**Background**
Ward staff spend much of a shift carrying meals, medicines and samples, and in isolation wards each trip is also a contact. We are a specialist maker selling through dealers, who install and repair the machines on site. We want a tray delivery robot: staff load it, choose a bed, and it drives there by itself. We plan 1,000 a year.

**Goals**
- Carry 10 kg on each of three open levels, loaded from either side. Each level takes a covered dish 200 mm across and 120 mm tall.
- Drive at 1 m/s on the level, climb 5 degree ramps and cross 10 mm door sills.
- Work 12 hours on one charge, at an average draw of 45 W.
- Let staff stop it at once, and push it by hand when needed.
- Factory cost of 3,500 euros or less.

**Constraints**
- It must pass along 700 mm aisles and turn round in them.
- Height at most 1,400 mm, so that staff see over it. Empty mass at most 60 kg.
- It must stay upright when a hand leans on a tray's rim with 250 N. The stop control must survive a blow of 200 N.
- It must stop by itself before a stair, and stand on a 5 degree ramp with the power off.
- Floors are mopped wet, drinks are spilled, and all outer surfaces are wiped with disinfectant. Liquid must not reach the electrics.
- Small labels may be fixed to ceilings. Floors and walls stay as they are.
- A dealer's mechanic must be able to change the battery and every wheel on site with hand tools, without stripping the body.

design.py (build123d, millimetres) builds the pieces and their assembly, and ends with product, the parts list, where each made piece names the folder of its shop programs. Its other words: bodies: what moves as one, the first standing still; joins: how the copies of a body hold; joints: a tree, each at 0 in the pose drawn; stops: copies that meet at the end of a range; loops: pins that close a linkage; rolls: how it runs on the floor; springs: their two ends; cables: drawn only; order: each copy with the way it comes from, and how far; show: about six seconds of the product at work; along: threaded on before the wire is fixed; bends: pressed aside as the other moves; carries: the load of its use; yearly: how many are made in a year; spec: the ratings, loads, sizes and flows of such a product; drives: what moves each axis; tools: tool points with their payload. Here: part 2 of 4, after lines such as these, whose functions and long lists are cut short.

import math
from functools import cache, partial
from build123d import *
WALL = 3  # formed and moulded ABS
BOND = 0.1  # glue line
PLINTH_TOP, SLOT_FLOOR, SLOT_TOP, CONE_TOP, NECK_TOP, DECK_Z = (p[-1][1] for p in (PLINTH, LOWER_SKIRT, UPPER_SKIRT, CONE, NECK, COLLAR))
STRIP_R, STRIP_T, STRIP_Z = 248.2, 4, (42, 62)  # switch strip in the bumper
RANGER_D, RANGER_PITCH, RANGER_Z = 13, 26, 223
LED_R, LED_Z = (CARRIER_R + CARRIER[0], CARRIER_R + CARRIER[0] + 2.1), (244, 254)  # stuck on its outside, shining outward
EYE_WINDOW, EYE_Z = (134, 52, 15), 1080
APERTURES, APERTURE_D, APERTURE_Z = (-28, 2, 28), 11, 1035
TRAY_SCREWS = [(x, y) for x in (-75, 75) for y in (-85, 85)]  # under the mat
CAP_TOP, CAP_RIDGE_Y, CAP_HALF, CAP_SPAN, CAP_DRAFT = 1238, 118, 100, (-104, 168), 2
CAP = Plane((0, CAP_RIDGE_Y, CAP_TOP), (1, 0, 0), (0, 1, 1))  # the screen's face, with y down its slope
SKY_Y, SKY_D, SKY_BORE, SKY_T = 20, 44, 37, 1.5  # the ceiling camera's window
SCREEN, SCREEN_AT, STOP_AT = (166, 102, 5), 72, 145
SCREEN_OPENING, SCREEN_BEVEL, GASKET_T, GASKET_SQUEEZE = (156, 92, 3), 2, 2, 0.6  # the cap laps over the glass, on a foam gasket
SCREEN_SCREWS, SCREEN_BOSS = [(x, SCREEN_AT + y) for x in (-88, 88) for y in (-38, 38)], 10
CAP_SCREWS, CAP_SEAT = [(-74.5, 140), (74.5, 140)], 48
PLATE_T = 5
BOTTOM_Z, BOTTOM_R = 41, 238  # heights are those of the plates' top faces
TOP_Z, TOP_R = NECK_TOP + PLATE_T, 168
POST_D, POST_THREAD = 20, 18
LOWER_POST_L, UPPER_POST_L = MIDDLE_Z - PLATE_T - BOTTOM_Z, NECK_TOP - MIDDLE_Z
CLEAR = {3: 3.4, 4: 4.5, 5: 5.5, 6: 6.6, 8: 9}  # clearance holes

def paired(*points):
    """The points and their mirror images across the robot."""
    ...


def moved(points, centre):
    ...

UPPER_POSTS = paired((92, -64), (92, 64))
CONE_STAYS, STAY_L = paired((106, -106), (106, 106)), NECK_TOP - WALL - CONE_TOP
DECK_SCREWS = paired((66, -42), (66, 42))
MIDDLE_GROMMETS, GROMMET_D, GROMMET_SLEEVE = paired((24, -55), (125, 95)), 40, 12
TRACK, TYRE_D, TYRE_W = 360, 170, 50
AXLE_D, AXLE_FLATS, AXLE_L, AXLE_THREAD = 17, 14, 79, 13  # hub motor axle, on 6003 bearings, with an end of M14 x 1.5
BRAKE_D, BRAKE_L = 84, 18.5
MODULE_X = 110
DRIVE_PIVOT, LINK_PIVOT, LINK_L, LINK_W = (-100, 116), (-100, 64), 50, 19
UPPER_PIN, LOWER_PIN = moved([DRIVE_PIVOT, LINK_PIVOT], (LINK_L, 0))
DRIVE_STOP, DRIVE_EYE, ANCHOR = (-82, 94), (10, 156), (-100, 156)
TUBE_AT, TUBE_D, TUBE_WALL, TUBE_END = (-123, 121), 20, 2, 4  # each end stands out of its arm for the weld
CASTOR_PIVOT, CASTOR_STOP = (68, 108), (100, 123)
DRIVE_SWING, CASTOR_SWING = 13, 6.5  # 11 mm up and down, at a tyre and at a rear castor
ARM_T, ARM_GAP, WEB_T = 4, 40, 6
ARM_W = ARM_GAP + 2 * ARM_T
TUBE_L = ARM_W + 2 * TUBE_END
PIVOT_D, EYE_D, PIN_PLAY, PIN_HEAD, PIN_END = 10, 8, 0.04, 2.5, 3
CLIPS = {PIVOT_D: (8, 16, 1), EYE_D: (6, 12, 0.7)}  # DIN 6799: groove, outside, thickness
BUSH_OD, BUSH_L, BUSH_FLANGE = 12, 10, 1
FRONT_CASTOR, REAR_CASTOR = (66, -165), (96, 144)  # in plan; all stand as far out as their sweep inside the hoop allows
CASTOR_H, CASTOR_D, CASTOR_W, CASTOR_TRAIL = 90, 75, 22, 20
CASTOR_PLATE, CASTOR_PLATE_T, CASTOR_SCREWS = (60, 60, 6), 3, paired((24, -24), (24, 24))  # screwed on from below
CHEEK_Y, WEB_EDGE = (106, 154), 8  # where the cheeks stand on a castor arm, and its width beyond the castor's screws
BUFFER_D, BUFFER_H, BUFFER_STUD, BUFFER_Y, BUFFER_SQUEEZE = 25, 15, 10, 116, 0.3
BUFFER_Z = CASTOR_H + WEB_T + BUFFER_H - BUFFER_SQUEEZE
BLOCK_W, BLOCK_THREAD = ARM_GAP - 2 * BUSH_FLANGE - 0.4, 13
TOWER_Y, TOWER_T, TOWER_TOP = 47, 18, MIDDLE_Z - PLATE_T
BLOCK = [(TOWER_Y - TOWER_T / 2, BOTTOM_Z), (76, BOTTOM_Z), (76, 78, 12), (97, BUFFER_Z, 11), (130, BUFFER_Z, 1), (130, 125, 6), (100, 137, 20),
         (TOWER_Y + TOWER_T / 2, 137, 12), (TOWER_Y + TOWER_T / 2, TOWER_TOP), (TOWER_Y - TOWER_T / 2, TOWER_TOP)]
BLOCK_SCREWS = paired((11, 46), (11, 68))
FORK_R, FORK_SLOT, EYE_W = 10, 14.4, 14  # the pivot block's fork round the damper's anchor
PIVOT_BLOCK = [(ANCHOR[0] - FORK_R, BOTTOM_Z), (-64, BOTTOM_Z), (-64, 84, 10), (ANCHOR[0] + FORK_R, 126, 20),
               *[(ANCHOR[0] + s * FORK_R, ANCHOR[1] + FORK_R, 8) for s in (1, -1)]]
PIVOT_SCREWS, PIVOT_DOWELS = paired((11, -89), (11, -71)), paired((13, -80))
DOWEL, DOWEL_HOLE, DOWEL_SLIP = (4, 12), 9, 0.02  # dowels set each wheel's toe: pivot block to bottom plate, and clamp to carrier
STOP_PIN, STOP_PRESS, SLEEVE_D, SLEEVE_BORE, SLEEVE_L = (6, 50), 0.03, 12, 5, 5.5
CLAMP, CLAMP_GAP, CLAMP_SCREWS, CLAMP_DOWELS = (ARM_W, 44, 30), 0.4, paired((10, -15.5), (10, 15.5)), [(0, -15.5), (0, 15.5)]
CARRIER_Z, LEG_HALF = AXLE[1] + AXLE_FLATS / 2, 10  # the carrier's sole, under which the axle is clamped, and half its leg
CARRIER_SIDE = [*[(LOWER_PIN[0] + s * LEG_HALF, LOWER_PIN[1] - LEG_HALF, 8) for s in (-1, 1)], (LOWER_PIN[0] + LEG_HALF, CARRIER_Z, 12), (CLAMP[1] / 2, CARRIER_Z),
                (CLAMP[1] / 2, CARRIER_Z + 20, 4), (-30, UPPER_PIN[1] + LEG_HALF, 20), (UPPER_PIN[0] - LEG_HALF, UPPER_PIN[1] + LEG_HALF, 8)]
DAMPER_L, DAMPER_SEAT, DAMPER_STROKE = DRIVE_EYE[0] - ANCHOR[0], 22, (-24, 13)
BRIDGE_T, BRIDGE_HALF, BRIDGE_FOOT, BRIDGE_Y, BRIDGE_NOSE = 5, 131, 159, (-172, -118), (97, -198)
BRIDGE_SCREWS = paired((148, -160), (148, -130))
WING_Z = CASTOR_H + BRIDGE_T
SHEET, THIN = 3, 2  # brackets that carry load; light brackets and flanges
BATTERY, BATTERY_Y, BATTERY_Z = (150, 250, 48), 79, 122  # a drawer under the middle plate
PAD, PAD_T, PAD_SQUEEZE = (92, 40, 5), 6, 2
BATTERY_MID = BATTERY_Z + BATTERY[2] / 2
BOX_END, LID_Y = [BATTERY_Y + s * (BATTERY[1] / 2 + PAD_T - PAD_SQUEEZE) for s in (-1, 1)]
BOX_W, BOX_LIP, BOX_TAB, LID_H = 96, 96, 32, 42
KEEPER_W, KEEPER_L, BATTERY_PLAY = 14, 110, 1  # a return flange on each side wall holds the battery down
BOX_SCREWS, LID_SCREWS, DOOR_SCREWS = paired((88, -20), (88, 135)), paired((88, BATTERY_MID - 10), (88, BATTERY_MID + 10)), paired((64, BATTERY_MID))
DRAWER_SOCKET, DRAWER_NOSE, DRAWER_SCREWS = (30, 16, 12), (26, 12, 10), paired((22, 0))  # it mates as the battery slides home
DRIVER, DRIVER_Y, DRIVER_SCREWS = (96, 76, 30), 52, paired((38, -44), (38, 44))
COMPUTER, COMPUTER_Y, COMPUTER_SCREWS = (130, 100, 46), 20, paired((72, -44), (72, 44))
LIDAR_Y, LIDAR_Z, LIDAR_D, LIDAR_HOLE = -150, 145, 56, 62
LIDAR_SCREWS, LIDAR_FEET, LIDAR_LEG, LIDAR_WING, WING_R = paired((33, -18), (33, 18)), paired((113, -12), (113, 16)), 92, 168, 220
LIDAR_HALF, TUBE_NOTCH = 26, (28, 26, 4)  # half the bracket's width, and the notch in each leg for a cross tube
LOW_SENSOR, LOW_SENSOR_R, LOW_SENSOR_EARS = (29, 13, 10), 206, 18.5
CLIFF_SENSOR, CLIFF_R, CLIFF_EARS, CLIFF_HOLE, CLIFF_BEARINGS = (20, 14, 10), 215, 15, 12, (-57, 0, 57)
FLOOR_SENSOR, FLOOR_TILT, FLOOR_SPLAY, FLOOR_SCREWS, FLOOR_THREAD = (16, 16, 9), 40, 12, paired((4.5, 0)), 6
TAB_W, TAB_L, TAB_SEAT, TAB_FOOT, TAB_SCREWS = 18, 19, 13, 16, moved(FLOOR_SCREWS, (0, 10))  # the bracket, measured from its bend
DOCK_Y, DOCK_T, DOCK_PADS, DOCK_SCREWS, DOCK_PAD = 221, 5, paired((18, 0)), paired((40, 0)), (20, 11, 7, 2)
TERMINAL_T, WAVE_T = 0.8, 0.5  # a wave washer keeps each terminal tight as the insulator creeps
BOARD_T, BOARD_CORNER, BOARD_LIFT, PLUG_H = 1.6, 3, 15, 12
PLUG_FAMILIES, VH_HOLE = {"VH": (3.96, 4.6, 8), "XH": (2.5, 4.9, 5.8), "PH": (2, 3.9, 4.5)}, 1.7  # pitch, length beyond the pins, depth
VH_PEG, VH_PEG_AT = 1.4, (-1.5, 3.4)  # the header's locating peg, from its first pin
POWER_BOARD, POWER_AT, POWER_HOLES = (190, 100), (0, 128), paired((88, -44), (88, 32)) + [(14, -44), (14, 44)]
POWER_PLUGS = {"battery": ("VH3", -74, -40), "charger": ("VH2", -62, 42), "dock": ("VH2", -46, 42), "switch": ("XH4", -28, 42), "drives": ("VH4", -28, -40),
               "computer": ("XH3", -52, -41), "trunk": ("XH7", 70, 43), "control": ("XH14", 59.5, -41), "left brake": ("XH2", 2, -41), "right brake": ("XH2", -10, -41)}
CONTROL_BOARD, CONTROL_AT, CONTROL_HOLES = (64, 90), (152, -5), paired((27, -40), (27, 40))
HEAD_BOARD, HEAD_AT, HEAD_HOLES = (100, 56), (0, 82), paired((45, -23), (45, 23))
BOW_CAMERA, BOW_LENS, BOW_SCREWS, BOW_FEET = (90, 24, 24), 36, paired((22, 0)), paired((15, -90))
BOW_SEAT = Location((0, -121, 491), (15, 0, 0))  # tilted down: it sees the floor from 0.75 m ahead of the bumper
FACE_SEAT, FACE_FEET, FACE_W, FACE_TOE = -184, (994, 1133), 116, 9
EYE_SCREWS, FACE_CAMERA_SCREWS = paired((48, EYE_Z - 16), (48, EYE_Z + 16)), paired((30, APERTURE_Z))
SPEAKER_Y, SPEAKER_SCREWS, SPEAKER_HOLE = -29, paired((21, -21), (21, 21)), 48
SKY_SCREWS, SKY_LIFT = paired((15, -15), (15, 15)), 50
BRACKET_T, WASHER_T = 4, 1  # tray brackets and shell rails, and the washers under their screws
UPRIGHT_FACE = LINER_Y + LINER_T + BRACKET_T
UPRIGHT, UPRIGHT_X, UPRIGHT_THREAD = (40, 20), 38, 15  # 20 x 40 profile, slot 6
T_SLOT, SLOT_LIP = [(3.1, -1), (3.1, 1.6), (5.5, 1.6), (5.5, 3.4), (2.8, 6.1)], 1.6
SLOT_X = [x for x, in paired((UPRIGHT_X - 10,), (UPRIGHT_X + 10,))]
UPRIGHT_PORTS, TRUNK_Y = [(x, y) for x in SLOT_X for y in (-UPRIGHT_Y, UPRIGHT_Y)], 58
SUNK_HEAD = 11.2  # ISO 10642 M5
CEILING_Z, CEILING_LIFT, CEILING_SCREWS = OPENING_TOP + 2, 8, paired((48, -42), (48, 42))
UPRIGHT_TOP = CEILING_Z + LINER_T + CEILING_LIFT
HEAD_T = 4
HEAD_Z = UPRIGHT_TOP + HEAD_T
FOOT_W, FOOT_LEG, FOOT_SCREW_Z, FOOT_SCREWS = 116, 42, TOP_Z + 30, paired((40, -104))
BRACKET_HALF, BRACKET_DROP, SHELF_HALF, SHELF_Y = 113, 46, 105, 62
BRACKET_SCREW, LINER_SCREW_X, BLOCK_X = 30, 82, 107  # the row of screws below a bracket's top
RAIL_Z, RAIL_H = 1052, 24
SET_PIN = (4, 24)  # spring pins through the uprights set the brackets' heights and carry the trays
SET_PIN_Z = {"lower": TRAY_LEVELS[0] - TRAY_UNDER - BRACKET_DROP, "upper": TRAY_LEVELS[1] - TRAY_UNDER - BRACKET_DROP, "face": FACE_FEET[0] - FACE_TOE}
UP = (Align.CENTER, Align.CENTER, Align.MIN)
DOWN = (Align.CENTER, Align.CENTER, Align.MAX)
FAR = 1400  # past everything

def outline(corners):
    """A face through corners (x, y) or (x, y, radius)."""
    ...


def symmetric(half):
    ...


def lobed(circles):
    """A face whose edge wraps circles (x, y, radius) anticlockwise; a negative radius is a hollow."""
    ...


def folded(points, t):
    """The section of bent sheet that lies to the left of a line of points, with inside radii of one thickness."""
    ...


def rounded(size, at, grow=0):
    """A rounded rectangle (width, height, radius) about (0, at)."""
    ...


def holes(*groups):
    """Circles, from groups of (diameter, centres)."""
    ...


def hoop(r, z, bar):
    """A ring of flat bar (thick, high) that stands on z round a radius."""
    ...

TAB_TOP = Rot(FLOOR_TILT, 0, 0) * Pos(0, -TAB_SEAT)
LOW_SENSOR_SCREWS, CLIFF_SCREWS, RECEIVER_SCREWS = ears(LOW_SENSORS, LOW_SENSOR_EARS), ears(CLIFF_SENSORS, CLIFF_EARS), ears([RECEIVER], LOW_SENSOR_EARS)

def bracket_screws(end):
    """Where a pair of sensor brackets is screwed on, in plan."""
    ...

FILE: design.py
def make_top_plate():
    with BuildPart() as plate:
        with BuildSketch():
            Circle(TOP_R)
            add(holes((CLEAR[8], UPPER_POSTS), (CLEAR[4], CONE_STAYS), (5, FOOT_SCREWS + [(x, -y) for x, y in FOOT_SCREWS]),
                      (4, DECK_SCREWS + BOW_FEET), (3, bracket_screws("front")), (GROMMET_D, [(0, -TRUNK_Y), (0, TRUNK_Y)])), mode=Mode.SUBTRACT)
        extrude(amount=-PLATE_T)
        with Locations(*UPRIGHT_PORTS), Locations(Location((0, 0, -PLATE_T), (180, 0, 0))):
            CounterSinkHole(CLEAR[5] / 2, SUNK_HEAD / 2, counter_sink_angle=90)
    return plate.part


def post(length):
    with BuildPart() as part:
        Cylinder(POST_D / 2, length, align=UP)
        chamfer(part.edges().filter_by(GeomType.CIRCLE), 0.5)
        with Locations((0, 0, 0), (0, 0, length)):  # M8 in both ends
            Cylinder(4, 2 * POST_THREAD, mode=Mode.SUBTRACT)
            Cylinder(3.4, 2 * POST_THREAD + 8, mode=Mode.SUBTRACT)
    return part.part


def make_lower_post():
    return post(LOWER_POST_L)


def make_upper_post():
    return post(UPPER_POST_L)


def make_castor_bridge():
    half = [(BRIDGE_HALF - BRIDGE_T, CASTOR_H), (BRIDGE_HALF - BRIDGE_T, BOTTOM_Z), (BRIDGE_FOOT, BOTTOM_Z)]
    with BuildPart() as bridge:
        with BuildSketch(Plane.XZ.offset(-BRIDGE_Y[1])):
            add(folded([(-x, z) for x, z in half[::-1]] + half, BRIDGE_T))
        extrude(amount=BRIDGE_Y[1] - BRIDGE_Y[0])
        with BuildSketch(Plane.XY.offset(CASTOR_H)):
            add(symmetric([(*BRIDGE_NOSE, 10), (MODULE_X, BRIDGE_Y[0])]))
        extrude(amount=BRIDGE_T)
        with BuildSketch():
            add(holes((CLEAR[5], BRIDGE_SCREWS), (6, paired(*moved(CASTOR_SCREWS, FRONT_CASTOR))), (4, moved(LIDAR_FEET, (0, LIDAR_Y)))))
        extrude(amount=FAR, mode=Mode.SUBTRACT)
    return bridge.part


def make_lidar_bracket():
    half = [(LIDAR_LEG, LIDAR_Z - SHEET), (LIDAR_LEG, WING_Z), (LIDAR_WING, WING_Z)]
    with BuildPart() as bracket:  # its wings carry the low sensors
        with BuildSketch(Plane.XZ):
            add(folded([(-x, z) for x, z in half[::-1]] + half, SHEET))
        extrude(amount=LIDAR_HALF, both=True)
        with Locations((0, -LIDAR_Y)):
            Cylinder(WING_R, FAR, mode=Mode.INTERSECT)
        with BuildSketch():
            add(holes((CLEAR[4], LIDAR_FEET), (3, LIDAR_SCREWS + moved(LOW_SENSOR_SCREWS, (0, -LIDAR_Y)))))
            with Locations(*paired((LIDAR_LEG, LIDAR_HALF))):
                RectangleRounded(*TUBE_NOTCH)
        extrude(amount=FAR, mode=Mode.SUBTRACT)
    return bracket.part


def make_sensor_bracket():
    tip = Vector(-TAB_L, 0).rotate(Axis.Z, FLOOR_TILT)
    with BuildPart() as bracket:  # its foot's top is z = 0
        with BuildSketch(Plane.YZ):
            add(folded([(TAB_FOOT, 0), (0, 0), tip], THIN))
        extrude(amount=TAB_W / 2, both=True)
        with BuildSketch():
            add(holes((CLEAR[3], TAB_SCREWS)))
        with BuildSketch(TAB_TOP):
            add(holes((CLEAR[3], FLOOR_SCREWS)))
        extrude(amount=-THIN, mode=Mode.SUBTRACT)
    return bracket.part


def make_battery_box():
    x, floor, roof = BATTERY[0] / 2 + BATTERY_PLAY + THIN, BATTERY_Z - THIN, BATTERY_Z + BATTERY[2] + BATTERY_PLAY + THIN
    front, back, top, hangers = BOX_END + 4, LID_Y - 8, roof - 3 * THIN, [y for _, y in BOX_SCREWS[:2]]
    with BuildPart() as box:  # a channel that is open to the rear
        with BuildSketch(*[Plane.XZ.offset(-y) for y in hangers]):  # hangers
            add(folded([(x, top), (x, TOWER_TOP - THIN), (BOX_LIP, TOWER_TOP - THIN)], THIN))
        extrude(amount=BOX_TAB / 2, both=True)
        with BuildSketch(Plane.XZ.offset(-sum(hangers) / 2)):  # keeper over the battery
            add(folded([(x, top), (x, roof), (x - KEEPER_W, roof)], THIN))
        extrude(amount=KEEPER_L / 2, both=True)
        with BuildSketch(Plane.XY.offset(BATTERY_MID)):  # ear for the lid
            add(folded([(BOX_LIP, LID_Y), (x - THIN, LID_Y), (x - THIN, back)], THIN))
        extrude(amount=BOX_TAB / 2, both=True)
        mirror(about=Plane.YZ)
        with BuildSketch(Plane.XZ.offset(-back)):
            add(folded([(-x, top), (-x, floor), (x, floor), (x, top)], THIN))
        extrude(amount=back - front)
        with BuildSketch(Plane.YZ):  # end wall
            add(folded([(BOX_END - THIN, top), (BOX_END - THIN, floor), (front, floor)], THIN))
        extrude(amount=BOX_W / 2, both=True)
        with BuildSketch():
            add(holes((CLEAR[5], BOX_SCREWS)))
        with BuildSketch(Plane.XZ):
            add(holes((3, LID_SCREWS + moved(DRAWER_SCREWS, (0, BATTERY_MID)))))
            add(rounded((*DRAWER_NOSE[:2], 2), BATTERY_MID, 0.5))
        extrude(amount=FAR, both=True, mode=Mode.SUBTRACT)
    return box.part


def make_battery_lid():
    with BuildPart() as lid:
        with BuildSketch():
            add(rounded((2 * BOX_LIP, LID_H, 5), BATTERY_MID))
            add(holes((CLEAR[3], LID_SCREWS), (4, DOOR_SCREWS)), mode=Mode.SUBTRACT)
        extrude(amount=SHEET)
    return lid.part


def make_battery_pad():
    with BuildPart() as pad:
        with BuildSketch():
            RectangleRounded(*PAD)
            RectangleRounded(2 * DRAWER_SCREWS[0][0] + 8, DRAWER_NOSE[1] + 2, 4, mode=Mode.SUBTRACT)
        extrude(amount=PAD_T)
    return pad.part


def make_dock_insulator():
    with BuildPart() as plate:
        with BuildSketch():
            RectangleRounded(96, 26, 6)
            add(holes((CLEAR[4], DOCK_PADS + DOCK_SCREWS)), mode=Mode.SUBTRACT)
        extrude(amount=-DOCK_T)
    return plate.part


def make_dock_contact():
    d, height, thread, bevel = DOCK_PAD
    with BuildPart() as pad:
        Cylinder(d / 2, height, align=DOWN)
        chamfer(pad.edges().sort_by(Axis.Z)[0], bevel)  # rides onto the dock's springs
        Cylinder(2, thread, align=DOWN, mode=Mode.SUBTRACT)
        Cylinder(1.65, thread + 2, align=DOWN, mode=Mode.SUBTRACT)
    return pad.part


# ================================================================ suspension
def arm_block(corners, pivots, stops, threads, dowels=()):
    """A block that an arm straddles, with M6 holes and dowel holes upward from the points in threads and dowels."""
    with BuildPart() as block:
        with BuildSketch(Plane.YZ):
            add(outline(corners))
            add(holes((BUSH_OD, pivots), *[(STOP_PIN[0] - STOP_PRESS, [stop]) for stop in stops]), mode=Mode.SUBTRACT)  # H7
        extrude(amount=BLOCK_W / 2, both=True)
        chamfer([w.edge() for f in block.faces().filter_by(Axis.X) for w in f.inner_wires()], 0.5)
        with Locations(*threads):
            Cylinder(3, BLOCK_THREAD, align=UP, mode=Mode.SUBTRACT)
            Cylinder(2.5, BLOCK_THREAD + 3, align=UP, mode=Mode.SUBTRACT)
        if dowels:
            with Locations(*dowels):
                Cylinder((DOWEL[0] - STOP_PRESS) / 2, DOWEL_HOLE, align=UP, mode=Mode.SUBTRACT)
    return block.part


def make_support_block():
    with BuildPart() as block:
        add(arm_block(BLOCK, [CASTOR_PIVOT], [CASTOR_STOP], [*[(x, y, BOTTOM_Z) for x, y in BLOCK_SCREWS], (0, BUFFER_Y, BUFFER_Z)]))
        with Locations((0, TOWER_Y, TOWER_TOP)):  # M8
            Cylinder(4, POST_THREAD, align=DOWN, mode=Mode.SUBTRACT)
            Cylinder(3.4, POST_THREAD + 4, align=DOWN, mode=Mode.SUBTRACT)
    return block.part


def make_pivot_block():
    with BuildPart() as block:
        add(arm_block(PIVOT_BLOCK, [DRIVE_PIVOT, LINK_PIVOT], [DRIVE_STOP], *[[(x, y, BOTTOM_Z) for x, y in points] for points in (PIVOT_SCREWS, PIVOT_DOWELS)]))
        with BuildSketch(Plane.YZ):
            add(holes((EYE_D, [ANCHOR])))
        extrude(amount=BLOCK_W, both=True, mode=Mode.SUBTRACT)
        chamfer(block.edges(Select.LAST).filter_by(GeomType.CIRCLE), 0.5)
        with Locations((0, *ANCHOR)):
            Box(FORK_SLOT, 3 * FORK_R, 2 * FORK_R, mode=Mode.SUBTRACT)
    return block.part


def make_axle_carrier():
    return arm_block(CARRIER_SIDE, [UPPER_PIN, LOWER_PIN], [], *[[(x, y, CARRIER_Z) for x, y in points] for points in (CLAMP_SCREWS, CLAMP_DOWELS)])


DRIVE_ARM_PINS = [(PIVOT_D, [DRIVE_PIVOT, UPPER_PIN]), (EYE_D, [DRIVE_EYE])]
LINK_PINS, CHEEK_PINS = [(PIVOT_D, [LINK_PIVOT, LOWER_PIN])], [(PIVOT_D, [CASTOR_PIVOT])]


def stop_window(pivot, stop, swing):
    """The round window in which a stop pin plays."""
    return SLEEVE_D + 4 * math.dist(pivot, stop) * math.sin(math.radians(swing / 2)), [stop]


def cheek(lobes, *openings):
    """A flat side of an arm, which wraps the circles in lobes."""
    with BuildPart() as plate:
        with BuildSketch(Plane.YZ):
            add(lobed(lobes))
            add(holes(*openings), mode=Mode.SUBTRACT)
        extrude(amount=ARM_T / 2, both=True)
    return plate.part


def make_drive_arm():
    return cheek([(*TUBE_AT, 15), (*DRIVE_STOP, 16.5), (*DRIVE_EYE, 12)], *DRIVE_ARM_PINS, (TUBE_D + 0.2, [TUBE_AT]), stop_window(DRIVE_PIVOT, DRIVE_STOP, DRIVE_SWING))


def make_drive_link():
    return cheek([(*LINK_PIVOT, LINK_W / 2), (*LOWER_PIN, LINK_W / 2)], *LINK_PINS)


def make_cross_tube():
    with BuildPart() as tube:
        with BuildSketch(Plane.YZ):
            Circle(TUBE_D / 2)
            Circle(TUBE_D / 2 - TUBE_WALL, mode=Mode.SUBTRACT)
        extrude(amount=TUBE_L / 2, both=True)
    return tube.part


def make_castor_cheek():
    root = CASTOR_H + WEB_T
    lobes = [*[(y, root, 0) for y in CHEEK_Y], (CHEEK_Y[1] - 8, root + 10, 8), (*CASTOR_STOP, 15), (*CASTOR_PIVOT, 11)]
    return cheek(lobes, *CHEEK_PINS, stop_window(CASTOR_PIVOT, CASTOR_STOP, CASTOR_SWING))


def make_castor_arm():
    (x, y), reach = (REAR_CASTOR[0] - MODULE_X, REAR_CASTOR[1]), CASTOR_SCREWS[0][0] + WEB_EDGE
    front, side = BUFFER_Y - BUFFER_D / 2 - 0.5, ARM_W / 2 + 5
    with BuildPart() as arm:  # the flat web under both cheeks, turned over for the right side
        with BuildSketch():
            add(outline([(x - reach, front, 12), (side, front, 2), (side, CHEEK_Y[1] + 4, 8), (x + reach, y + reach, 6), (x - reach, y + reach, 6)]))
            add(holes((6, moved(CASTOR_SCREWS, (x, y)))), mode=Mode.SUBTRACT)  # M6
        extrude(amount=WEB_T / 2, both=True)
    return arm.part


def make_axle_clamp():
    top = AXLE_FLATS / 2 - CLAMP_GAP
    with BuildPart() as clamp:  # sits between the axle's shoulder and its nut; four screws from below squeeze the flats against the carrier
        with Locations((0, 0, top)):
            Box(*CLAMP, align=DOWN)
        Box(CLAMP[0], AXLE_D + 0.1, AXLE_FLATS, mode=Mode.SUBTRACT)
        chamfer([e for e in clamp.edges().filter_by(Axis.X).group_by(Axis.Z)[-1] if abs(e.center().Y) < AXLE_D], 0.5)
        with Locations(*CLAMP_SCREWS):
            Hole(CLEAR[6] / 2)
        with Locations(*[(x, y, top) for x, y in CLAMP_DOWELS]):
            Cylinder((DOWEL[0] + DOWEL_SLIP) / 2, DOWEL_HOLE, align=DOWN, mode=Mode.SUBTRACT)
    return clamp.part


def pin_profile(d, grip=ARM_W):
    """Half section (radius, length from under the head) of a headed pin with a groove for a DIN 6799 clip."""
    groove, _, t = CLIPS[d]
    r, head, start = (d - PIN_PLAY) / 2, d / 2 + 2, grip + 0.4
    width = 1.1 if t == 1 else 0.9
    end = start + width + PIN_END
    return [(0, -PIN_HEAD), (head, -PIN_HEAD), (head, 0), (r, 0), (r, start), (groove / 2, start), (groove / 2, start + width), (r, start + width), (r, end - 0.8), (r - 0.8, end), (0, end)]


def headed_pin(d, grip=ARM_W):
    with BuildPart() as pin:
        with BuildSketch(Plane.XZ):
            add(outline(pin_profile(d, grip)))
        revolve()
    return pin.part


def make_pivot_pin():
    return headed_pin(PIVOT_D)


def make_damper_pin():
    return headed_pin(EYE_D)


def make_anchor_pin():
    return headed_pin(EYE_D, BLOCK_W)


def make_stop_sleeve():
    with BuildPart() as sleeve:
        Cylinder(SLEEVE_D / 2, SLEEVE_L, align=UP)
        Hole(SLEEVE_BORE / 2)  # stretched over the stop pin
    return sleeve.part


# ================================================================ column frame
def upright_section():
    w, h = UPRIGHT
    slots = [Location((x, -s * h / 2), 90 - 90 * s) for x in (-10, 10) for s in (1, -1)] + [Location((s * w / 2, 0), 90 * s) for s in (1, -1)]
    with BuildSketch() as section:
        RectangleRounded(w, h, 1.5)
        with Locations(*slots):
            add(symmetric(T_SLOT), mode=Mode.SUBTRACT)
        add(symmetric([(2.7, -8.2), (2.7, -6), (5.6, -3), (5.6, 3), (2.7, 6), (2.7, 8.2)]), mode=Mode.SUBTRACT)
        add(holes((4.2, paired((10, 0)))), mode=Mode.SUBTRACT)
    return section.sketch


def make_upright():
    length = UPRIGHT_TOP - TOP_Z
    with BuildPart() as upright:
        extrude(upright_section(), length, dir=(0, 0, 1))
        with Locations(*paired((10, 0, 0), (10, 0, length))):  # M5
            Cylinder(2.5, 2 * UPRIGHT_THREAD, mode=Mode.SUBTRACT)
        with BuildSketch(Plane.XZ):
            add(holes((SET_PIN[0], [(0, z - TOP_Z) for z in SET_PIN_Z.values()])))
        extrude(amount=UPRIGHT[1], both=True, mode=Mode.SUBTRACT)
    return upright.part


def make_column_foot():
    with BuildPart() as foot:
        with BuildSketch(Plane.YZ):
            add(folded([(-UPRIGHT_FACE, TOP_Z + FOOT_LEG), (-UPRIGHT_FACE, TOP_Z), (FOOT_LEG - UPRIGHT_FACE, TOP_Z)], SHEET))
        extrude(amount=FOOT_W / 2, both=True)
        with BuildSketch():
            add(holes((CLEAR[5], FOOT_SCREWS)))
        with BuildSketch(Plane.XZ):
            add(holes((CLEAR[5], [(x, FOOT_SCREW_Z) for x in SLOT_X])))
            add(rounded((32, 52, 8), TOP_Z + FOOT_LEG))  # the trunk passes into the leg
        extrude(amount=FAR, mode=Mode.SUBTRACT)
    return foot.part


def row_holes(z, slots):
    """A row across a leg: into the uprights, tapped for the liner, and through for the shell's bosses."""
    return holes((CLEAR[5], [(x, z) for x in slots]), (3, paired((LINER_SCREW_X, z))), (4.6, paired((BLOCK_X, z))))


def pin_seats(z):
    """Two notches in a bracket's lower edge, which rest on the spring pins."""
    with BuildSketch() as seats:
        with Locations(*paired((UPRIGHT_X, z))):
            SlotOverall(SET_PIN[0] + 0.6, SET_PIN[0])
    return seats.sketch


def make_tray_bracket():
    with BuildPart() as bracket:  # its top is z = 0
        with BuildSketch(Plane.YZ):
            add(folded([(-SHELF_Y, 0), (-UPRIGHT_FACE, 0), (-UPRIGHT_FACE, -BRACKET_DROP)], BRACKET_T))
        extrude(amount=SHELF_HALF, both=True)
        with BuildSketch(Plane.XZ.offset(UPRIGHT_FACE)):
            add(rounded((2 * BRACKET_HALF, 2 * (BRACKET_DROP - BRACKET_SCREW), 3), -BRACKET_SCREW))
        extrude(amount=-BRACKET_T)
        with BuildSketch():
            add(holes((3, TRAY_SCREWS)))
        extrude(amount=-BRACKET_T, mode=Mode.SUBTRACT)
        with BuildSketch(Plane.XZ):
            add(row_holes(-BRACKET_SCREW, SLOT_X))
            add(pin_seats(-BRACKET_DROP))
        extrude(amount=FAR, mode=Mode.SUBTRACT)
    return bracket.part


def make_shell_rail():
    with BuildPart() as rail:
        with BuildSketch(Plane.XZ.offset(UPRIGHT_FACE)):
            RectangleRounded(2 * BRACKET_HALF, RAIL_H, 3)
            add(row_holes(0, SLOT_X[1::2]), mode=Mode.SUBTRACT)
        extrude(amount=-BRACKET_T)
    return rail.part

def make_head_bridge():
    half, end = UPRIGHT_X + UPRIGHT[0] / 2, UPRIGHT_FACE + UPRIGHT[1]
    knee = CAP_RIDGE_Y + CAP_TOP - CAP_SEAT * math.sqrt(2) - HEAD_Z
    tip = CAP.from_local_coords((0, CAP_SCREWS[0][1] + 8, -CAP_SEAT))
    wing_x, wing_w, root = CAP_SCREWS[1][0], 25, (95, 124)
    with BuildPart() as bridge:
        with BuildSketch(Plane.XY.offset(UPRIGHT_TOP)):
            RectangleRounded(2 * half, 2 * end, 3)
            add(symmetric([(half, root[0] - 25), (wing_x + wing_w / 2, root[0]), (wing_x + wing_w / 2, root[1])]))
        extrude(amount=HEAD_T)
        with BuildSketch(Plane.YZ.offset(wing_x), Plane.YZ.offset(-wing_x)):  # two wings carry the head cap
            add(folded([(tip.Y, tip.Z), (knee, HEAD_Z), (root[1], HEAD_Z)], HEAD_T))
        extrude(amount=wing_w / 2, both=True)
        with BuildSketch():
            add(holes((CLEAR[5], UPRIGHT_PORTS), (4, CEILING_SCREWS), (SPEAKER_HOLE, [(0, SPEAKER_Y)]),
                      (3, moved(HEAD_HOLES, HEAD_AT) + moved(SPEAKER_SCREWS, (0, SPEAKER_Y)) + moved(SKY_SCREWS, (0, SKY_Y)))))
            add([rounded((34, 60, 8), y) for y in (-end, end)])  # cable ways
            add(rounded((76, 44, 10), -90))
        extrude(amount=FAR, mode=Mode.SUBTRACT)
        with BuildSketch(CAP):
            add(holes((4, CAP_SCREWS)))
        extrude(amount=-CAP_SEAT - 2 * HEAD_T, mode=Mode.SUBTRACT)
    return bridge.part


def make_face_bracket():
    back, (low, high) = -UPRIGHT_FACE - UPRIGHT[1], FACE_FEET
    with BuildPart() as bracket:
        with BuildSketch(Plane.YZ):
            add(folded([(back, low - FACE_TOE), (back, low + 21), (FACE_SEAT + SHEET, low + 21), (FACE_SEAT + SHEET, high - 21), (back, high - 21), (back, high + FACE_TOE)], SHEET))
        extrude(amount=FACE_W / 2, both=True)
        with BuildSketch(Plane.XZ):
            add(holes((CLEAR[5], [(x, z) for x in SLOT_X[1::2] for z in FACE_FEET]), (CLEAR[3], EYE_SCREWS + FACE_CAMERA_SCREWS), (14, [(0, EYE_Z), (0, APERTURE_Z)])))
            add(pin_seats(SET_PIN_Z["face"]))
        extrude(amount=FAR, mode=Mode.SUBTRACT)
    return bracket.part


def make_camera_bracket():
    seat = Plane(BOW_SEAT * Plane.XZ.location)
    knee, toe = [seat.origin + seat.y_dir * up for up in ((NECK_TOP - seat.origin.Z) / seat.y_dir.Z, -10)]
    with BuildPart() as bracket:
        with BuildSketch(Plane.YZ):
            add(folded([(BOW_FEET[0][1] + 7, NECK_TOP), (knee.Y, NECK_TOP), (toe.Y, toe.Z)], THIN))
        extrude(amount=30, both=True)
        with BuildSketch():
            add(holes((CLEAR[4], BOW_FEET)))
        extrude(amount=FAR, mode=Mode.SUBTRACT)
        with BuildSketch(seat):
            add(holes((CLEAR[3], BOW_SCREWS)))
        extrude(amount=-THIN, mode=Mode.SUBTRACT)
    return bracket.part


# ================================================================ circuit boards
def board(size, screws, *pins):
    with BuildPart() as part:
        with BuildSketch():
            RectangleRounded(*size, BOARD_CORNER)
            add(holes((3.2, screws), *pins), mode=Mode.SUBTRACT)
        extrude(amount=BOARD_T)
    return part.part


def plug_pins(kind, x=0, y=0):
    pitch, pins = PLUG_FAMILIES[kind[:2]][0], int(kind[2:])
    return [(x + pitch * (k - (pins - 1) / 2), y) for k in range(pins)]


def make_power_board():
    rows = [plug_pins(*plug) for plug in POWER_PLUGS.values() if "VH" in plug[0]]
    return board(POWER_BOARD, POWER_HOLES, (VH_HOLE, sum(rows, [])), (VH_PEG, moved([row[0] for row in rows], VH_PEG_AT)))


def make_control_board():
    return board(CONTROL_BOARD, CONTROL_HOLES)


def make_head_board():
    return board(HEAD_BOARD, HEAD_HOLES)


# ================================================================ bought units
def turned(corners):
    with BuildPart() as part:
        with BuildSketch(Plane.XZ):
            add(outline(corners))
        revolve()
    return part.part


# Hub motor: z points outward from the tyre's middle.
HUB_SLOTS, HUB_POLES, STATOR_R, STACK, DRUM_R, RIM_R, HUB_BEARING_AT = 27, 30, 53, 24, 57, 66, 13
YOKE_T = 4  # the steel ring behind the magnets, cast into the rotor


def make_hub_stator():
    end, shoulder, r = -TYRE_W / 2 - AXLE_L, MODULE_X + CLAMP[0] / 2 - TRACK / 2, AXLE_FLATS / 2
    with BuildPart() as stator:
        add(turned([(0, 23), (8.48, 23), (8.48, 12.9), (11, 12.9), (11, 2), (31, 2), (31, STACK / 2), (36, STACK / 2), (36, -STACK / 2), (31, -STACK / 2), (31, -2),
                    (11, -2), (11, -12.9), (8.48, -12.9), (8.48, end + AXLE_THREAD), (r, end + AXLE_THREAD), (r, end + 0.8), (r - 0.8, end), (3.2, end), (3.2, -5), (0, -5)]))
        with BuildSketch():  # laminated teeth
            with PolarLocations(0, HUB_SLOTS):
                add(symmetric([(2, 35), (2, STATOR_R - 3), (5, STATOR_R - 2), (5, STATOR_R - 0.3)]))
        extrude(amount=STACK / 2, both=True)
        with Locations(*[(0, s * (r + 5), shoulder) for s in (1, -1)]):
            Box(AXLE_D, 10, shoulder - end - AXLE_THREAD, align=DOWN, mode=Mode.SUBTRACT)
    return stator.part


def make_hub_brake():
    """Magnet, springs, armature and cover, fast on the axle; drawn as one, released."""
    r, face = BRAKE_D / 2, -TYRE_W / 2 - 1
    return turned([(14, face), (r, face), (r, face - BRAKE_L, 1), (8.48, face - BRAKE_L), (8.48, face - 5.6), (r - 6, face - 5.6), (r - 6, face - 2), (14, face - 2)])


def make_brake_disc():
    r, face = BRAKE_D / 2 - 8, -TYRE_W / 2
    return turned([(9, face), (13, face), (13, face - 3.3), (r, face - 3.3), (r, face - 6.3), (9, face - 6.3)])


def make_hub_winding():
    with BuildPart() as winding:
        add(turned([(37, -16, 3), (49, -16, 3), (49, 16, 3), (37, 16, 3)]))
        with PolarLocations(0, HUB_SLOTS), Locations((0, 43)):
            Box(4, 16, STACK, mode=Mode.SUBTRACT)
    return winding.part


def make_hub_encoder():
    return turned([(11, -11), (28, -11), (28, -9.4), (16, -9.4), (16, -2), (11, -2)])


def make_hub_rotor():
    seat = 17.5  # 6003
    return turned([(0, 25), (24, 25, 2), (28, 22), (RIM_R + 3, 22), (RIM_R + 3, 20), (RIM_R, 20), (RIM_R, -20), (RIM_R + 3, -20), (RIM_R + 3, -22), (28, -22), (24, -25, 2),
                   (9, -25), (9, -23.5), (15, -23.5), (15, -23), (seat, -23), (seat, -13), (22, -13), (24, -19), (DRUM_R, -19),
                   (DRUM_R, -STACK / 2), (DRUM_R + YOKE_T, -STACK / 2), (DRUM_R + YOKE_T, STACK / 2), (DRUM_R, STACK / 2),
                   (DRUM_R, 19), (24, 19), (22, 13), (seat, 13), (seat, 23), (15, 23), (15, 23.5), (0, 23.5)])


def make_hub_yoke():
    return hoop(DRUM_R, -STACK / 2, (YOKE_T, STACK))


def make_hub_magnets():
    with BuildPart() as ring:
        Cylinder(DRUM_R, STACK)
        Hole(STATOR_R + 0.6)
        with PolarLocations(STATOR_R + 1, HUB_POLES):
            Box(4, 1, STACK, mode=Mode.SUBTRACT)
    return ring.part


def make_hub_bearing():
    return turned([(8.5, 0), (11, 0), (11, 0.6), (15, 0.6), (15, 0), (17.5, 0), (17.5, 10), (15, 10), (15, 9.4), (11, 9.4), (11, 10), (8.5, 10)])


def make_tyre():
    half = [(RIM_R, 20), (RIM_R + 3, 20), (RIM_R + 3, TYRE_W / 2), (TYRE_D / 2, TYRE_W / 2, 11)]
    return turned(half + [(r, -z, *rest) for r, z, *rest in half[::-1]])


def damper_end(width, profile):
    """One end of the spring damper: its eye lies along x at the origin, and it reaches along z."""
    with BuildPart() as end:
        add(turned(profile))
        Cylinder(9, EYE_W, rotation=(0, 90, 0))
        Cylinder(6.5, width, rotation=(0, 90, 0))
        Cylinder(EYE_D / 2 + 0.01, ARM_W, rotation=(0, 90, 0), mode=Mode.SUBTRACT)
    return end.part


def make_damper_body():
    return damper_end(ARM_GAP - 0.6, [(0, 0), (6, 0), (6, 10), (10, 14), (10, DAMPER_SEAT - 4), (16, DAMPER_SEAT - 4), (16, DAMPER_SEAT), (10, DAMPER_SEAT), (10, 62), (3.05, 62), (3.05, 58), (7.5, 58), (7.5, 15), (0, 15)])


def make_damper_rod():
    return damper_end(EYE_W, [(0, 0), (6, 0), (6, DAMPER_SEAT - 6), (16, DAMPER_SEAT - 3), (16, DAMPER_SEAT), (10, DAMPER_SEAT), (10, DAMPER_SEAT + 2), (3, DAMPER_SEAT + 2), (3, 66), (7.45, 66), (7.45, 70), (0, 70)])


SPRING_OD, SPRING_WIRE, SPRING_COILS, SPRING_FREE, SPRING_L = 28, 3.6, 9, 77, DAMPER_L - 2 * DAMPER_SEAT
SPRING_RATE = 13.1  # N/mm
SPRING_PRELOAD = SPRING_RATE * (SPRING_FREE - SPRING_L)


def make_damper_spring():
    with BuildPart() as spring:  # the coil's envelope
        Cylinder(SPRING_OD / 2, SPRING_L, align=UP)
        Hole(SPRING_OD / 2 - SPRING_WIRE)
    return spring.part


def make_buffer():
    return turned([(0, BUFFER_STUD), (2.4, BUFFER_STUD), (3, BUFFER_STUD - 0.6), (3, 0), (BUFFER_D / 2, 0), (BUFFER_D / 2, -BUFFER_H, 1), (0, -BUFFER_H)])


# Castor: its seat is z = 0 and the wheel trails toward +y.
CASTOR_AXLE = (0, CASTOR_TRAIL, CASTOR_D / 2 - CASTOR_H)


def make_castor_plate():
    with BuildPart() as plate:
        with BuildSketch():
            RectangleRounded(*CASTOR_PLATE)
            add(holes((CLEAR[6], CASTOR_SCREWS)), mode=Mode.SUBTRACT)
        extrude(amount=-CASTOR_PLATE_T)
        add(turned([(0, 0), (20, 0), (20, -6), (5, -6), (5, -11.2), (8, -11.2), (6, -13), (0, -13)]))  # upper race and king rivet
    return plate.part


def make_castor_fork():
    with BuildPart() as fork:
        with BuildSketch(Plane.YZ):
            add(lobed([(-14, -9, 0), (*CASTOR_AXLE[1:], 8), (15, -9, 0)]))
        extrude(amount=CASTOR_W / 2 + 4.5, both=True)
        Box(CASTOR_W + 4, FAR, FAR, mode=Mode.SUBTRACT)
        add(turned([(5.05, -6.1), (20, -6.1), (22, -8), (22, -11), (5.05, -11)]))  # ball race
        with Locations(Location(CASTOR_AXLE, (0, 90, 0))):
            Cylinder(4, CASTOR_W + 14)
    return fork.part


def make_castor_wheel():
    half = [(4.05, CASTOR_W / 2 + 1.8), (9, CASTOR_W / 2 + 1.8), (10, 5), (27, 5), (29, CASTOR_W / 2), (CASTOR_D / 2, CASTOR_W / 2, 5)]
    return turned(half + [(r, -z, *rest) for r, z, *rest in half[::-1]])


def make_battery():
    with BuildPart() as battery:
        Box(*BATTERY, align=UP)
        fillet(battery.edges(), 3)
        with BuildSketch(Plane.XZ.offset(BATTERY[1] / 2)):  # its half of the drawer connector
            add(rounded((*DRAWER_NOSE[:2], 2), BATTERY[2] / 2, 0.2))
        extrude(amount=-DRAWER_NOSE[2], mode=Mode.SUBTRACT)
        with Locations((0, BATTERY[1] / 2, BATTERY[2] / 2)):  # finger grip
            Box(50, 36, 14, mode=Mode.SUBTRACT)
            with Locations((0, -11, 6)):
                Box(50, 14, 26, mode=Mode.SUBTRACT)
    return battery.part


def flanged_case(size, screws, hole):
    """A case on a flange of THIN with screw holes."""
    with BuildPart() as case:
        with BuildSketch():
            RectangleRounded(max(size[0], 2 * screws[0][0] + 12), max(size[1], 2 * max(y for _, y in screws) + 12), 3)
            add(holes((hole, screws)), mode=Mode.SUBTRACT)
        extrude(amount=THIN)
        with BuildSketch():
            RectangleRounded(*size[:2], 3)
        extrude(amount=size[2])
    return case.part


def make_battery_socket():
    with BuildPart() as socket:
        add(flanged_case(DRAWER_SOCKET, DRAWER_SCREWS, CLEAR[3]))
        with BuildSketch():
            RectangleRounded(*DRAWER_NOSE[:2], 2)
        extrude(amount=PAD_SQUEEZE - PAD_T - THIN - DRAWER_NOSE[2])
        chamfer(socket.edges().group_by(Axis.Z)[0], 1.5)
    return socket.part


DRIVER_PLUGS = {"left": (34, 32), "right": (-34, 32), "supply": (14, 2), "can": (18, -18)}  # a hand reaches the motors' plugs through the rear castors' openings
COMPUTER_PLUGS = {"supply": (-1, 22), "face": (-1, 10), "sky": (-1, -2), "screen": (-1, -14), "bow": (-1, -26), "lidar": (1, -30), "control": (1, -16)}
COMPUTER_PLUG_Z, COMPUTER_PLUG_L = 22, 2


def make_motor_driver():
    with BuildPart() as driver:
        add(flanged_case(DRIVER, DRIVER_SCREWS, CLEAR[4]))
        with Locations(*[(x, y, DRIVER[2]) for x, y in DRIVER_PLUGS.values()]):
            Box(16, 9, PLUG_H, align=UP)
        with Locations((-18, -4, DRIVER[2])), GridLocations(7, 0, 7, 1):
            Box(2, 44, 8, align=UP)
    return driver.part


def make_computer():
    with BuildPart() as computer:
        add(flanged_case(COMPUTER, COMPUTER_SCREWS, CLEAR[4]))
        with Locations((0, 0, COMPUTER[2])), GridLocations(8, 0, 15, 1):
            Box(5, COMPUTER[1], 10, align=DOWN, mode=Mode.SUBTRACT)
        with Locations(*[(s * COMPUTER[0] / 2, y, COMPUTER_PLUG_Z) for s, y in COMPUTER_PLUGS.values()]):
            Box(2 * COMPUTER_PLUG_L, 8, 15)
    return computer.part


def make_lidar():
    base = SLOT_FLOOR - LIDAR_Z - 6
    with BuildPart() as lidar:  # the mirror turns inside a fixed dark dome
        add(flanged_case((LIDAR_D, LIDAR_D, base), LIDAR_SCREWS, CLEAR[3]))
        Cylinder(LIDAR_D / 2 - 0.5, SLOT_TOP - 2 - LIDAR_Z, align=UP)
        fillet(lidar.edges().sort_by(Axis.Z)[-1], 4)
    return lidar.part


def make_low_sensor():
    with BuildPart() as sensor:
        add(flanged_case(LOW_SENSOR, paired((LOW_SENSOR_EARS, 0)), CLEAR[3]))
        with BuildSketch(Plane.XZ):
            add(holes((7, paired((8, LOW_SENSOR[2] / 2)))))
        extrude(amount=10)
    return sensor.part


def make_dock_receiver():
    with BuildPart() as receiver:  # two eyes with a vane between them tell on which side of the dock's beam it is
        add(make_low_sensor())
        Box(1.5, 16, LOW_SENSOR[2], align=(Align.CENTER, Align.MAX, Align.MIN))
    return receiver.part


def make_cliff_sensor():
    with BuildPart() as sensor:
        add(flanged_case(CLIFF_SENSOR, paired((CLIFF_EARS, 0)), CLEAR[3]))
        Cylinder(CLIFF_HOLE / 2 - 0.5, PLATE_T - 1, align=DOWN)
    return sensor.part


def make_floor_sensor():
    with BuildPart() as sensor:  # it looks along -y
        Box(*FLOOR_SENSOR, align=UP)
        fillet(sensor.edges().filter_by(Axis.Z), 1.5)
        with BuildSketch(Plane.XZ):
            add(holes((6, [(0, FLOOR_SENSOR[2] / 2)])))
        extrude(amount=FLOOR_SENSOR[1] / 2 + 1)
        with Locations(*FLOOR_SCREWS):  # M3
            Cylinder(1.5, FLOOR_THREAD, align=UP, mode=Mode.SUBTRACT)
    return sensor.part


RANGER_R = 233


def make_ranger():
    with BuildPart() as ranger:
        with BuildSketch(Plane.XZ):
            RectangleRounded(46, 20, 2)
        extrude(amount=-3)
        with BuildSketch(Plane.XZ):  # bus sockets, in and out
            Rectangle(20, 10)
        extrude(amount=-12)
        with BuildSketch(Plane.XZ):
            add(holes((RANGER_D - 2 * BOND, paired((RANGER_PITCH / 2, 0)))))
        extrude(amount=10)
    return ranger.part


def make_led_strip():
    return turned([(LED_R[0], LED_Z[0]), (LED_R[1], LED_Z[0]), (LED_R[1], LED_Z[1]), (LED_R[0], LED_Z[1])])


def make_switch_strip():
    return turned([(STRIP_R, STRIP_Z[0]), (STRIP_R + STRIP_T, STRIP_Z[0]), (STRIP_R + STRIP_T, STRIP_Z[1]), (STRIP_R, STRIP_Z[1])])


UNIT_THREAD = 8  # depth of the M3 holes in the back of cameras and display


def forward_unit(size, z, screws, lenses=(), lens=(0, 0)):
    """A camera or display that looks along -y from its seat at y = 0."""
    with BuildPart() as unit:
        with BuildSketch(Plane.XZ):
            RectangleRounded(size[0], size[2], 4)
        extrude(amount=size[1])
        if lenses:
            with BuildSketch(Plane.XZ):
                add(holes((lens[0], [(x, 0) for x in lenses])))
            extrude(amount=size[1] + lens[1])
        with BuildSketch(Plane.XZ):
            add(holes((3, moved(screws, (0, -z)))))
        extrude(amount=UNIT_THREAD, mode=Mode.SUBTRACT)
    return unit.part


def make_bow_camera():
    return forward_unit(BOW_CAMERA, 0, BOW_SCREWS, (-BOW_LENS, 0, BOW_LENS), (12, 2))


def make_face_camera():
    return forward_unit((84, 18, 18), APERTURE_Z, FACE_CAMERA_SCREWS, APERTURES, (APERTURE_D - 3, 7.5))


def make_eye_display():
    return forward_unit((128, 15, 48), EYE_Z, EYE_SCREWS)


def make_ceiling_camera():
    height = CAP_TOP - WALL - 1 - HEAD_Z - SKY_LIFT
    with BuildPart() as camera:
        add(flanged_case((22, 22, 12), SKY_SCREWS, CLEAR[3]))
        Cylinder(7, height, align=UP)
        with Locations((0, 0, height - 5)):  # ring of infrared lamps
            Cylinder(16, 1.6, align=DOWN)
            with PolarLocations(12, 8):
                Cylinder(2.5, 4, align=UP)
    return camera.part


SCREEN_DEPTH, SCREEN_FACE = 17, GASKET_SQUEEZE - GASKET_T - WALL


def make_touch_screen():
    with BuildPart() as screen:
        with BuildSketch(Plane.XY.offset(SCREEN_FACE)):
            add(rounded(SCREEN, SCREEN_AT))
        extrude(amount=-SCREEN_DEPTH)
        with BuildSketch(Plane.XY.offset(-SCREEN_BOSS)):
            with Locations(*[(x - math.copysign(3, x), y) for x, y in SCREEN_SCREWS]):
                RectangleRounded(14, 10, 2)
            add(holes((3.2, SCREEN_SCREWS)), mode=Mode.SUBTRACT)
        extrude(amount=-SHEET)
    return screen.part


def make_antenna():
    with BuildPart() as antenna:
        Box(14, 60, 2, align=DOWN)
    return antenna.part


def plug(kind):
    """A keyed wire-to-board socket with its plug in it."""
    _, beyond, depth = PLUG_FAMILIES[kind[:2]]
    width = 2 * plug_pins(kind)[-1][0] + beyond
    with BuildPart() as part:
        Box(width, depth, 7, align=UP)
        Box(width - 1.6, depth - 1.6, PLUG_H, align=UP)
        with Locations((0, -depth / 2, 3)):
            Box(3, 1.6, 7, align=UP)
    return part.part


def make_ring_terminal():
    with BuildPart() as terminal:
        with BuildSketch():
            Circle(4)
            Rectangle(10, 4, align=(Align.MIN, Align.CENTER))
            Circle(2.15, mode=Mode.SUBTRACT)
        extrude(amount=TERMINAL_T)
        with Locations((10, 0)):
            Cylinder(2.4, 14, align=UP)
    return terminal.part


# ================================================================ units as sold
SPEAKER_W = 52  # frame's width, both ways
SPEAKER_DEEP = 32  # depth behind the flange
SPEAKER_TRAY = 18  # basket depth
SPEAKER_MAG = 40  # magnet diameter
SPEAKER_MAG_T = 8  # magnet thickness
SPEAKER_MAG_ID = 20  # magnet's hole
SPEAKER_PLATE = 3  # thickness of each steel plate at the magnet


def make_speaker_frame():
    a, b = SPEAKER_HOLE / 2 - 1.5, min(SPEAKER_MAG / 2 + 3, SPEAKER_HOLE / 2 - 2)
    with BuildPart() as frame:
        with BuildSketch(Plane.XZ):  # 0.8 mm sheet, pressed to a bowl
            with BuildLine():
                Polyline((0, -SPEAKER_TRAY), (b, -SPEAKER_TRAY), (a + 0.9, 0), (a + 0.9, 0.8), (a, 0.8), (b - 0.9, -SPEAKER_TRAY + 0.8), (0, -SPEAKER_TRAY + 0.8), close=True)
            make_face()
        revolve(axis=Axis.Z)
        with PolarLocations((a + b) / 2, 4):
            with Locations((0, 0, -SPEAKER_TRAY * 0.48)):
                Box(12, SPEAKER_HOLE * 0.42, SPEAKER_TRAY * 0.5, mode=Mode.SUBTRACT)  # windows behind the cone
        with BuildSketch():
            with BuildSketch(mode=Mode.PRIVATE) as rounds:
                Circle(SPEAKER_W / 2)
                with Locations(*SPEAKER_SCREWS):
                    Circle(CLEAR[3])
            make_hull(rounds.sketch.edges())
            Circle(a, mode=Mode.SUBTRACT)
            with Locations(*SPEAKER_SCREWS):
                Circle(CLEAR[3] / 2, mode=Mode.SUBTRACT)
        extrude(amount=0.8)
        with Locations((0, 0, -SPEAKER_TRAY), (0, 0, -SPEAKER_TRAY - SPEAKER_PLATE - SPEAKER_MAG_T)):
            Cylinder(SPEAKER_MAG / 2 - 1, SPEAKER_PLATE, align=DOWN)
        with Locations((0, 0, -SPEAKER_TRAY)):
            Cylinder(SPEAKER_MAG_ID / 2 - 2, SPEAKER_DEEP - SPEAKER_TRAY, align=DOWN)  # the pole
    return frame.part


def make_speaker_magnet():
    with BuildPart() as magnet:
        with Locations((0, 0, -SPEAKER_TRAY - SPEAKER_PLATE)):
            Cylinder(SPEAKER_MAG / 2, SPEAKER_MAG_T, align=DOWN)
            Cylinder(SPEAKER_MAG_ID / 2, SPEAKER_MAG_T, align=DOWN, mode=Mode.SUBTRACT)
        chamfer(magnet.edges().filter_by(GeomType.CIRCLE), 0.5)
    return magnet.part


def make_speaker_cone():
    a, c, low, roll = SPEAKER_HOLE / 2 - 1.5, SPEAKER_MAG_ID / 2 - 1.4, -SPEAKER_TRAY + 2.5, 0.08 * SPEAKER_W
    with BuildPart() as cone:
        with BuildSketch(Plane.XZ):  # edge, half-round roll, cone and dust cap: one curve drawn twice, 0.4 mm apart
            with BuildLine():
                for z in (0.8, 1.2):
                    Line((a + 1.5, z), (a - 0.5, z))
                    ThreePointArc((a - 0.5, z), (a - 0.5 - roll / 2, z + 0.35 * roll), (a - 0.5 - roll, z))
                    Line((a - 0.5 - roll, z), (c, low + z))
                    ThreePointArc((c, low + z), (c / 2, low + z + 0.26 * c), (0, low + z + 0.35 * c))
                Line((a + 1.5, 0.8), (a + 1.5, 1.2))
                Line((0, low + 0.35 * c + 0.8), (0, low + 0.35 * c + 1.2))
            make_face()
        revolve(axis=Axis.Z)
        with BuildSketch(Plane.XY.offset(0.8)):  # the card ring that holds the edge down
            Circle(SPEAKER_W / 2 - 0.5)
            Circle(a + 0.5, mode=Mode.SUBTRACT)
            with Locations(*SPEAKER_SCREWS):
                Circle(CLEAR[3], mode=Mode.SUBTRACT)
        extrude(amount=1.2)
    return cone.part


def make_speaker_terminals():
    inner = SPEAKER_MAG / 2 - 0.9
    long = min(SPEAKER_HOLE / 2 - 0.8, SPEAKER_MAG / 2 + 8) - inner  # so that the tags pass the cut-out
    with BuildPart() as terminals:
        with Locations((0, -inner, -SPEAKER_TRAY)):
            Box(10, 2.8, 1, align=(Align.CENTER, Align.MAX, Align.MAX))  # fibre board under the bowl's floor
        with Locations((-3, -inner, -SPEAKER_TRAY - 1), (3, -inner, -SPEAKER_TRAY - 1)):
            Box(2.4, long, 0.5, align=(Align.CENTER, Align.MAX, Align.MAX))
    return terminals.part


ESTOP_D = 22  # threaded body in the hole
ESTOP_COLLAR = 29.5  # collar diameter
ESTOP_COLLAR_H = 11  # collar height
ESTOP_HEAD = 30  # mushroom head diameter
ESTOP_HEAD_H = 19  # head height
ESTOP_RISE = 39  # head's top above the panel
ESTOP_TRAVEL = 5  # travel to the latch
ESTOP_PANEL = 2  # panel thickness that it is drawn for
ESTOP_MAX_PANEL = 5  # thickest panel
ESTOP_NUT = 29  # fixing ring diameter
ESTOP_NUT_H = 6  # fixing ring height
ESTOP_DEEP = 47  # depth behind the panel's front
ESTOP_BLOCK_W = 10  # width of one contact block
ESTOP_BLOCK_L = 38  # length of the contact blocks
ESTOP_BLOCKS = 2  # contact blocks side by side
ESTOP_SCREW = 5.5  # head of a terminal screw, turned from behind


def make_stop_body():
    with BuildPart() as body:
        Cylinder(ESTOP_COLLAR / 2, ESTOP_COLLAR_H, align=UP)
        fillet(body.edges().group_by(Axis.Z)[-1], 1.2)
        Cylinder(ESTOP_D / 2, ESTOP_MAX_PANEL + ESTOP_NUT_H + 2, rotation=(180, 0, 0), align=UP)
        with Locations((0, 0, ESTOP_COLLAR_H)):
            Cylinder(0.41 * ESTOP_D + 0.15, 2 * ESTOP_TRAVEL + 2, mode=Mode.SUBTRACT)  # the head's stem slides here
    return body.part


def make_stop_head():
    with BuildPart() as head:
        with Locations((0, 0, ESTOP_RISE - ESTOP_HEAD_H / 2)):
            Cylinder(ESTOP_HEAD / 2, ESTOP_HEAD_H)
        fillet(head.edges().group_by(Axis.Z)[-1], 0.5 * ESTOP_HEAD_H)
        fillet(head.edges().group_by(Axis.Z)[0], 1.5)
        with Locations((0, 0, ESTOP_COLLAR_H - 0.8)):
            Cylinder(0.41 * ESTOP_D, ESTOP_RISE - ESTOP_COLLAR_H - 2, align=UP)
        with BuildSketch(Plane.XY.offset(ESTOP_RISE)):  # arrows that show the way to turn
            for a in (0, 120, 240):
                SlotArc(CenterArc((0, 0), 0.19 * ESTOP_HEAD, a, 60), 0.035 * ESTOP_HEAD)
            with PolarLocations(0.19 * ESTOP_HEAD, 3):
                RegularPolygon(0.07 * ESTOP_HEAD, 3, rotation=30)
        extrude(amount=-0.7, mode=Mode.SUBTRACT)
    return head.part


def make_stop_nut():
    with BuildPart() as nut:
        with Locations((0, 0, -ESTOP_PANEL - ESTOP_NUT_H / 2)):
            Cylinder(ESTOP_NUT / 2, ESTOP_NUT_H)
            with PolarLocations(ESTOP_NUT / 2, 12):
                Cylinder(0.05 * ESTOP_NUT, ESTOP_NUT_H, mode=Mode.SUBTRACT)
            Cylinder(ESTOP_D / 2, ESTOP_NUT_H, mode=Mode.SUBTRACT)
    return nut.part


def make_stop_contacts():
    top = -ESTOP_MAX_PANEL - ESTOP_NUT_H - 2
    with BuildPart() as contacts:
        with Locations((0, 0, top - 3)):
            Box(ESTOP_COLLAR, ESTOP_COLLAR, 6)  # coupling on the body's end
        fillet(contacts.edges().filter_by(Axis.Z), 2)
        with Locations((0, 0, (top - 6 - ESTOP_DEEP) / 2)):
            with GridLocations(ESTOP_BLOCK_W, 0, ESTOP_BLOCKS, 1):
                Box(ESTOP_BLOCK_W - 0.3, ESTOP_BLOCK_L, ESTOP_DEEP + top - 6)
        with GridLocations(ESTOP_BLOCK_W, ESTOP_BLOCK_L, ESTOP_BLOCKS, 2):
            with Locations((0, 0, 8 - ESTOP_DEEP)):
                Box(4.5, 12, 4.5, mode=Mode.SUBTRACT)  # the wire goes in at the block's end
        with GridLocations(ESTOP_BLOCK_W, ESTOP_BLOCK_L - 10, ESTOP_BLOCKS, 2):
            with Locations((0, 0, -ESTOP_DEEP)):
                Cylinder(ESTOP_SCREW / 2 + 0.5, 6, mode=Mode.SUBTRACT)
            with Locations((0, 0, 2.2 - ESTOP_DEEP)):
                Cylinder(ESTOP_SCREW / 2, 2.4)  # terminal screw, sunk
            with Locations((0, 0, 1 - ESTOP_DEEP)):
                Box(ESTOP_SCREW, 1, 1.6, mode=Mode.SUBTRACT)
    return contacts.part


RELEASE_BARREL = 16  # barrel thread, major diameter
RELEASE_HEAD = 18  # head diameter
RELEASE_HEAD_H = 2  # head height
RELEASE_BUTTON = 12  # button diameter
RELEASE_RAISE = 0.3  # how far the button stands above the head
RELEASE_TRAVEL = 2.5  # button travel
RELEASE_THREAD_L = 15  # threaded length behind the panel's front
RELEASE_DEPTH = 26  # depth behind the panel's front, without the tabs
RELEASE_TABS = [(-4, 0), (0, 0), (4, 0)]  # tabs' places
RELEASE_TAB = (0.5, 2.8, 7)  # tabs' thickness, width and length
RELEASE_NUT = 18  # nut across flats
RELEASE_NUT_H = 3  # nut height


def make_release_body():
    with BuildPart() as body:
        Cylinder(RELEASE_HEAD / 2, RELEASE_HEAD_H, align=UP)
        chamfer(body.edges().sort_by(Axis.Z)[-1], 0.8)
        Cylinder(RELEASE_BARREL / 2, RELEASE_THREAD_L, align=DOWN)
        Cylinder(RELEASE_BARREL / 2 - 1, RELEASE_DEPTH, align=DOWN)  # plastic switch block
        with Locations(*[(x, y, -RELEASE_DEPTH) for x, y in RELEASE_TABS]):
            Box(*RELEASE_TAB, align=DOWN)
        with Locations((0, 0, RELEASE_HEAD_H)):
            Cylinder(RELEASE_BUTTON / 2 + 0.1, 2 * RELEASE_TRAVEL + 0.1, align=DOWN, mode=Mode.SUBTRACT)
    return body.part


def make_release_button():
    with BuildPart() as button:
        with Locations((0, 0, RELEASE_HEAD_H + RELEASE_RAISE)):
            Cylinder(RELEASE_BUTTON / 2, RELEASE_TRAVEL + RELEASE_RAISE, align=DOWN)
        fillet(button.edges().sort_by(Axis.Z)[-1], 0.25)
    return button.part


def make_release_nut():
    with BuildPart() as nut:
        with BuildSketch(Plane.XY.offset(-WALL)):
            RegularPolygon(RELEASE_NUT / 2, 6, major_radius=False)
            Circle(RELEASE_BARREL / 2 + 0.04, mode=Mode.SUBTRACT)
        extrude(amount=-RELEASE_NUT_H)
    return nut.part


SWITCH_HOLE = 23  # hole in the panel
SWITCH_BEZEL = 26  # bezel's diameter
SWITCH_LIP = 2.2  # bezel's height above the panel
SWITCH_PANEL_MIN = 0.8  # thinnest panel
SWITCH_PANEL_MAX = 2.5  # thickest panel
SWITCH_DEPTH = 17  # body behind the panel's front, without terminals
SWITCH_BALL = 19.2  # rocker's diameter
SWITCH_TIP = 10  # rocker's tilt to either side
SWITCH_TABS = [(0, -3.5), (0, 3.5)]  # terminals' places
SWITCH_TAB = 6.3  # terminals' width
SWITCH_TAB_T = 0.8  # terminals' thickness
SWITCH_TAB_L = 8  # terminals' length


def make_switch_body():
    r = SWITCH_HOLE / 2 - 0.15
    with BuildPart() as body:
        Cylinder(SWITCH_BEZEL / 2, SWITCH_LIP, align=UP)
        fillet(body.edges().group_by(Axis.Z)[-1], SWITCH_LIP / 2)
        Cylinder(r, SWITCH_DEPTH, align=DOWN)
        with BuildSketch(Plane.XZ):
            for s in (-1, 1):
                with BuildLine():
                    Polyline((s * (r - 1), -SWITCH_PANEL_MIN), (s * (r + 0.15), -SWITCH_PANEL_MIN), (s * (r + 0.9), -SWITCH_PANEL_MAX - 0.4), (s * (r - 0.2), -SWITCH_DEPTH + 1), (s * (r - 1), -SWITCH_DEPTH + 1), close=True)
                make_face()
        extrude(amount=2.5, both=True)  # sprung wings: their slope grips the hole's back edge at any panel thickness
        Sphere(SWITCH_BALL / 2 + 0.2, mode=Mode.SUBTRACT)  # the seat that the rocker tips in
        with Locations(*[(x, y, 0.5 - SWITCH_DEPTH) for x, y in SWITCH_TABS]):
            Box(SWITCH_TAB, SWITCH_TAB_T, SWITCH_TAB_L + 0.5, align=DOWN)
        with Locations(*[Location((x, y, 3 - SWITCH_DEPTH - SWITCH_TAB_L), (90, 0, 0)) for x, y in SWITCH_TABS]):
            Cylinder(SWITCH_TAB / 6, 2, mode=Mode.SUBTRACT)
    return body.part
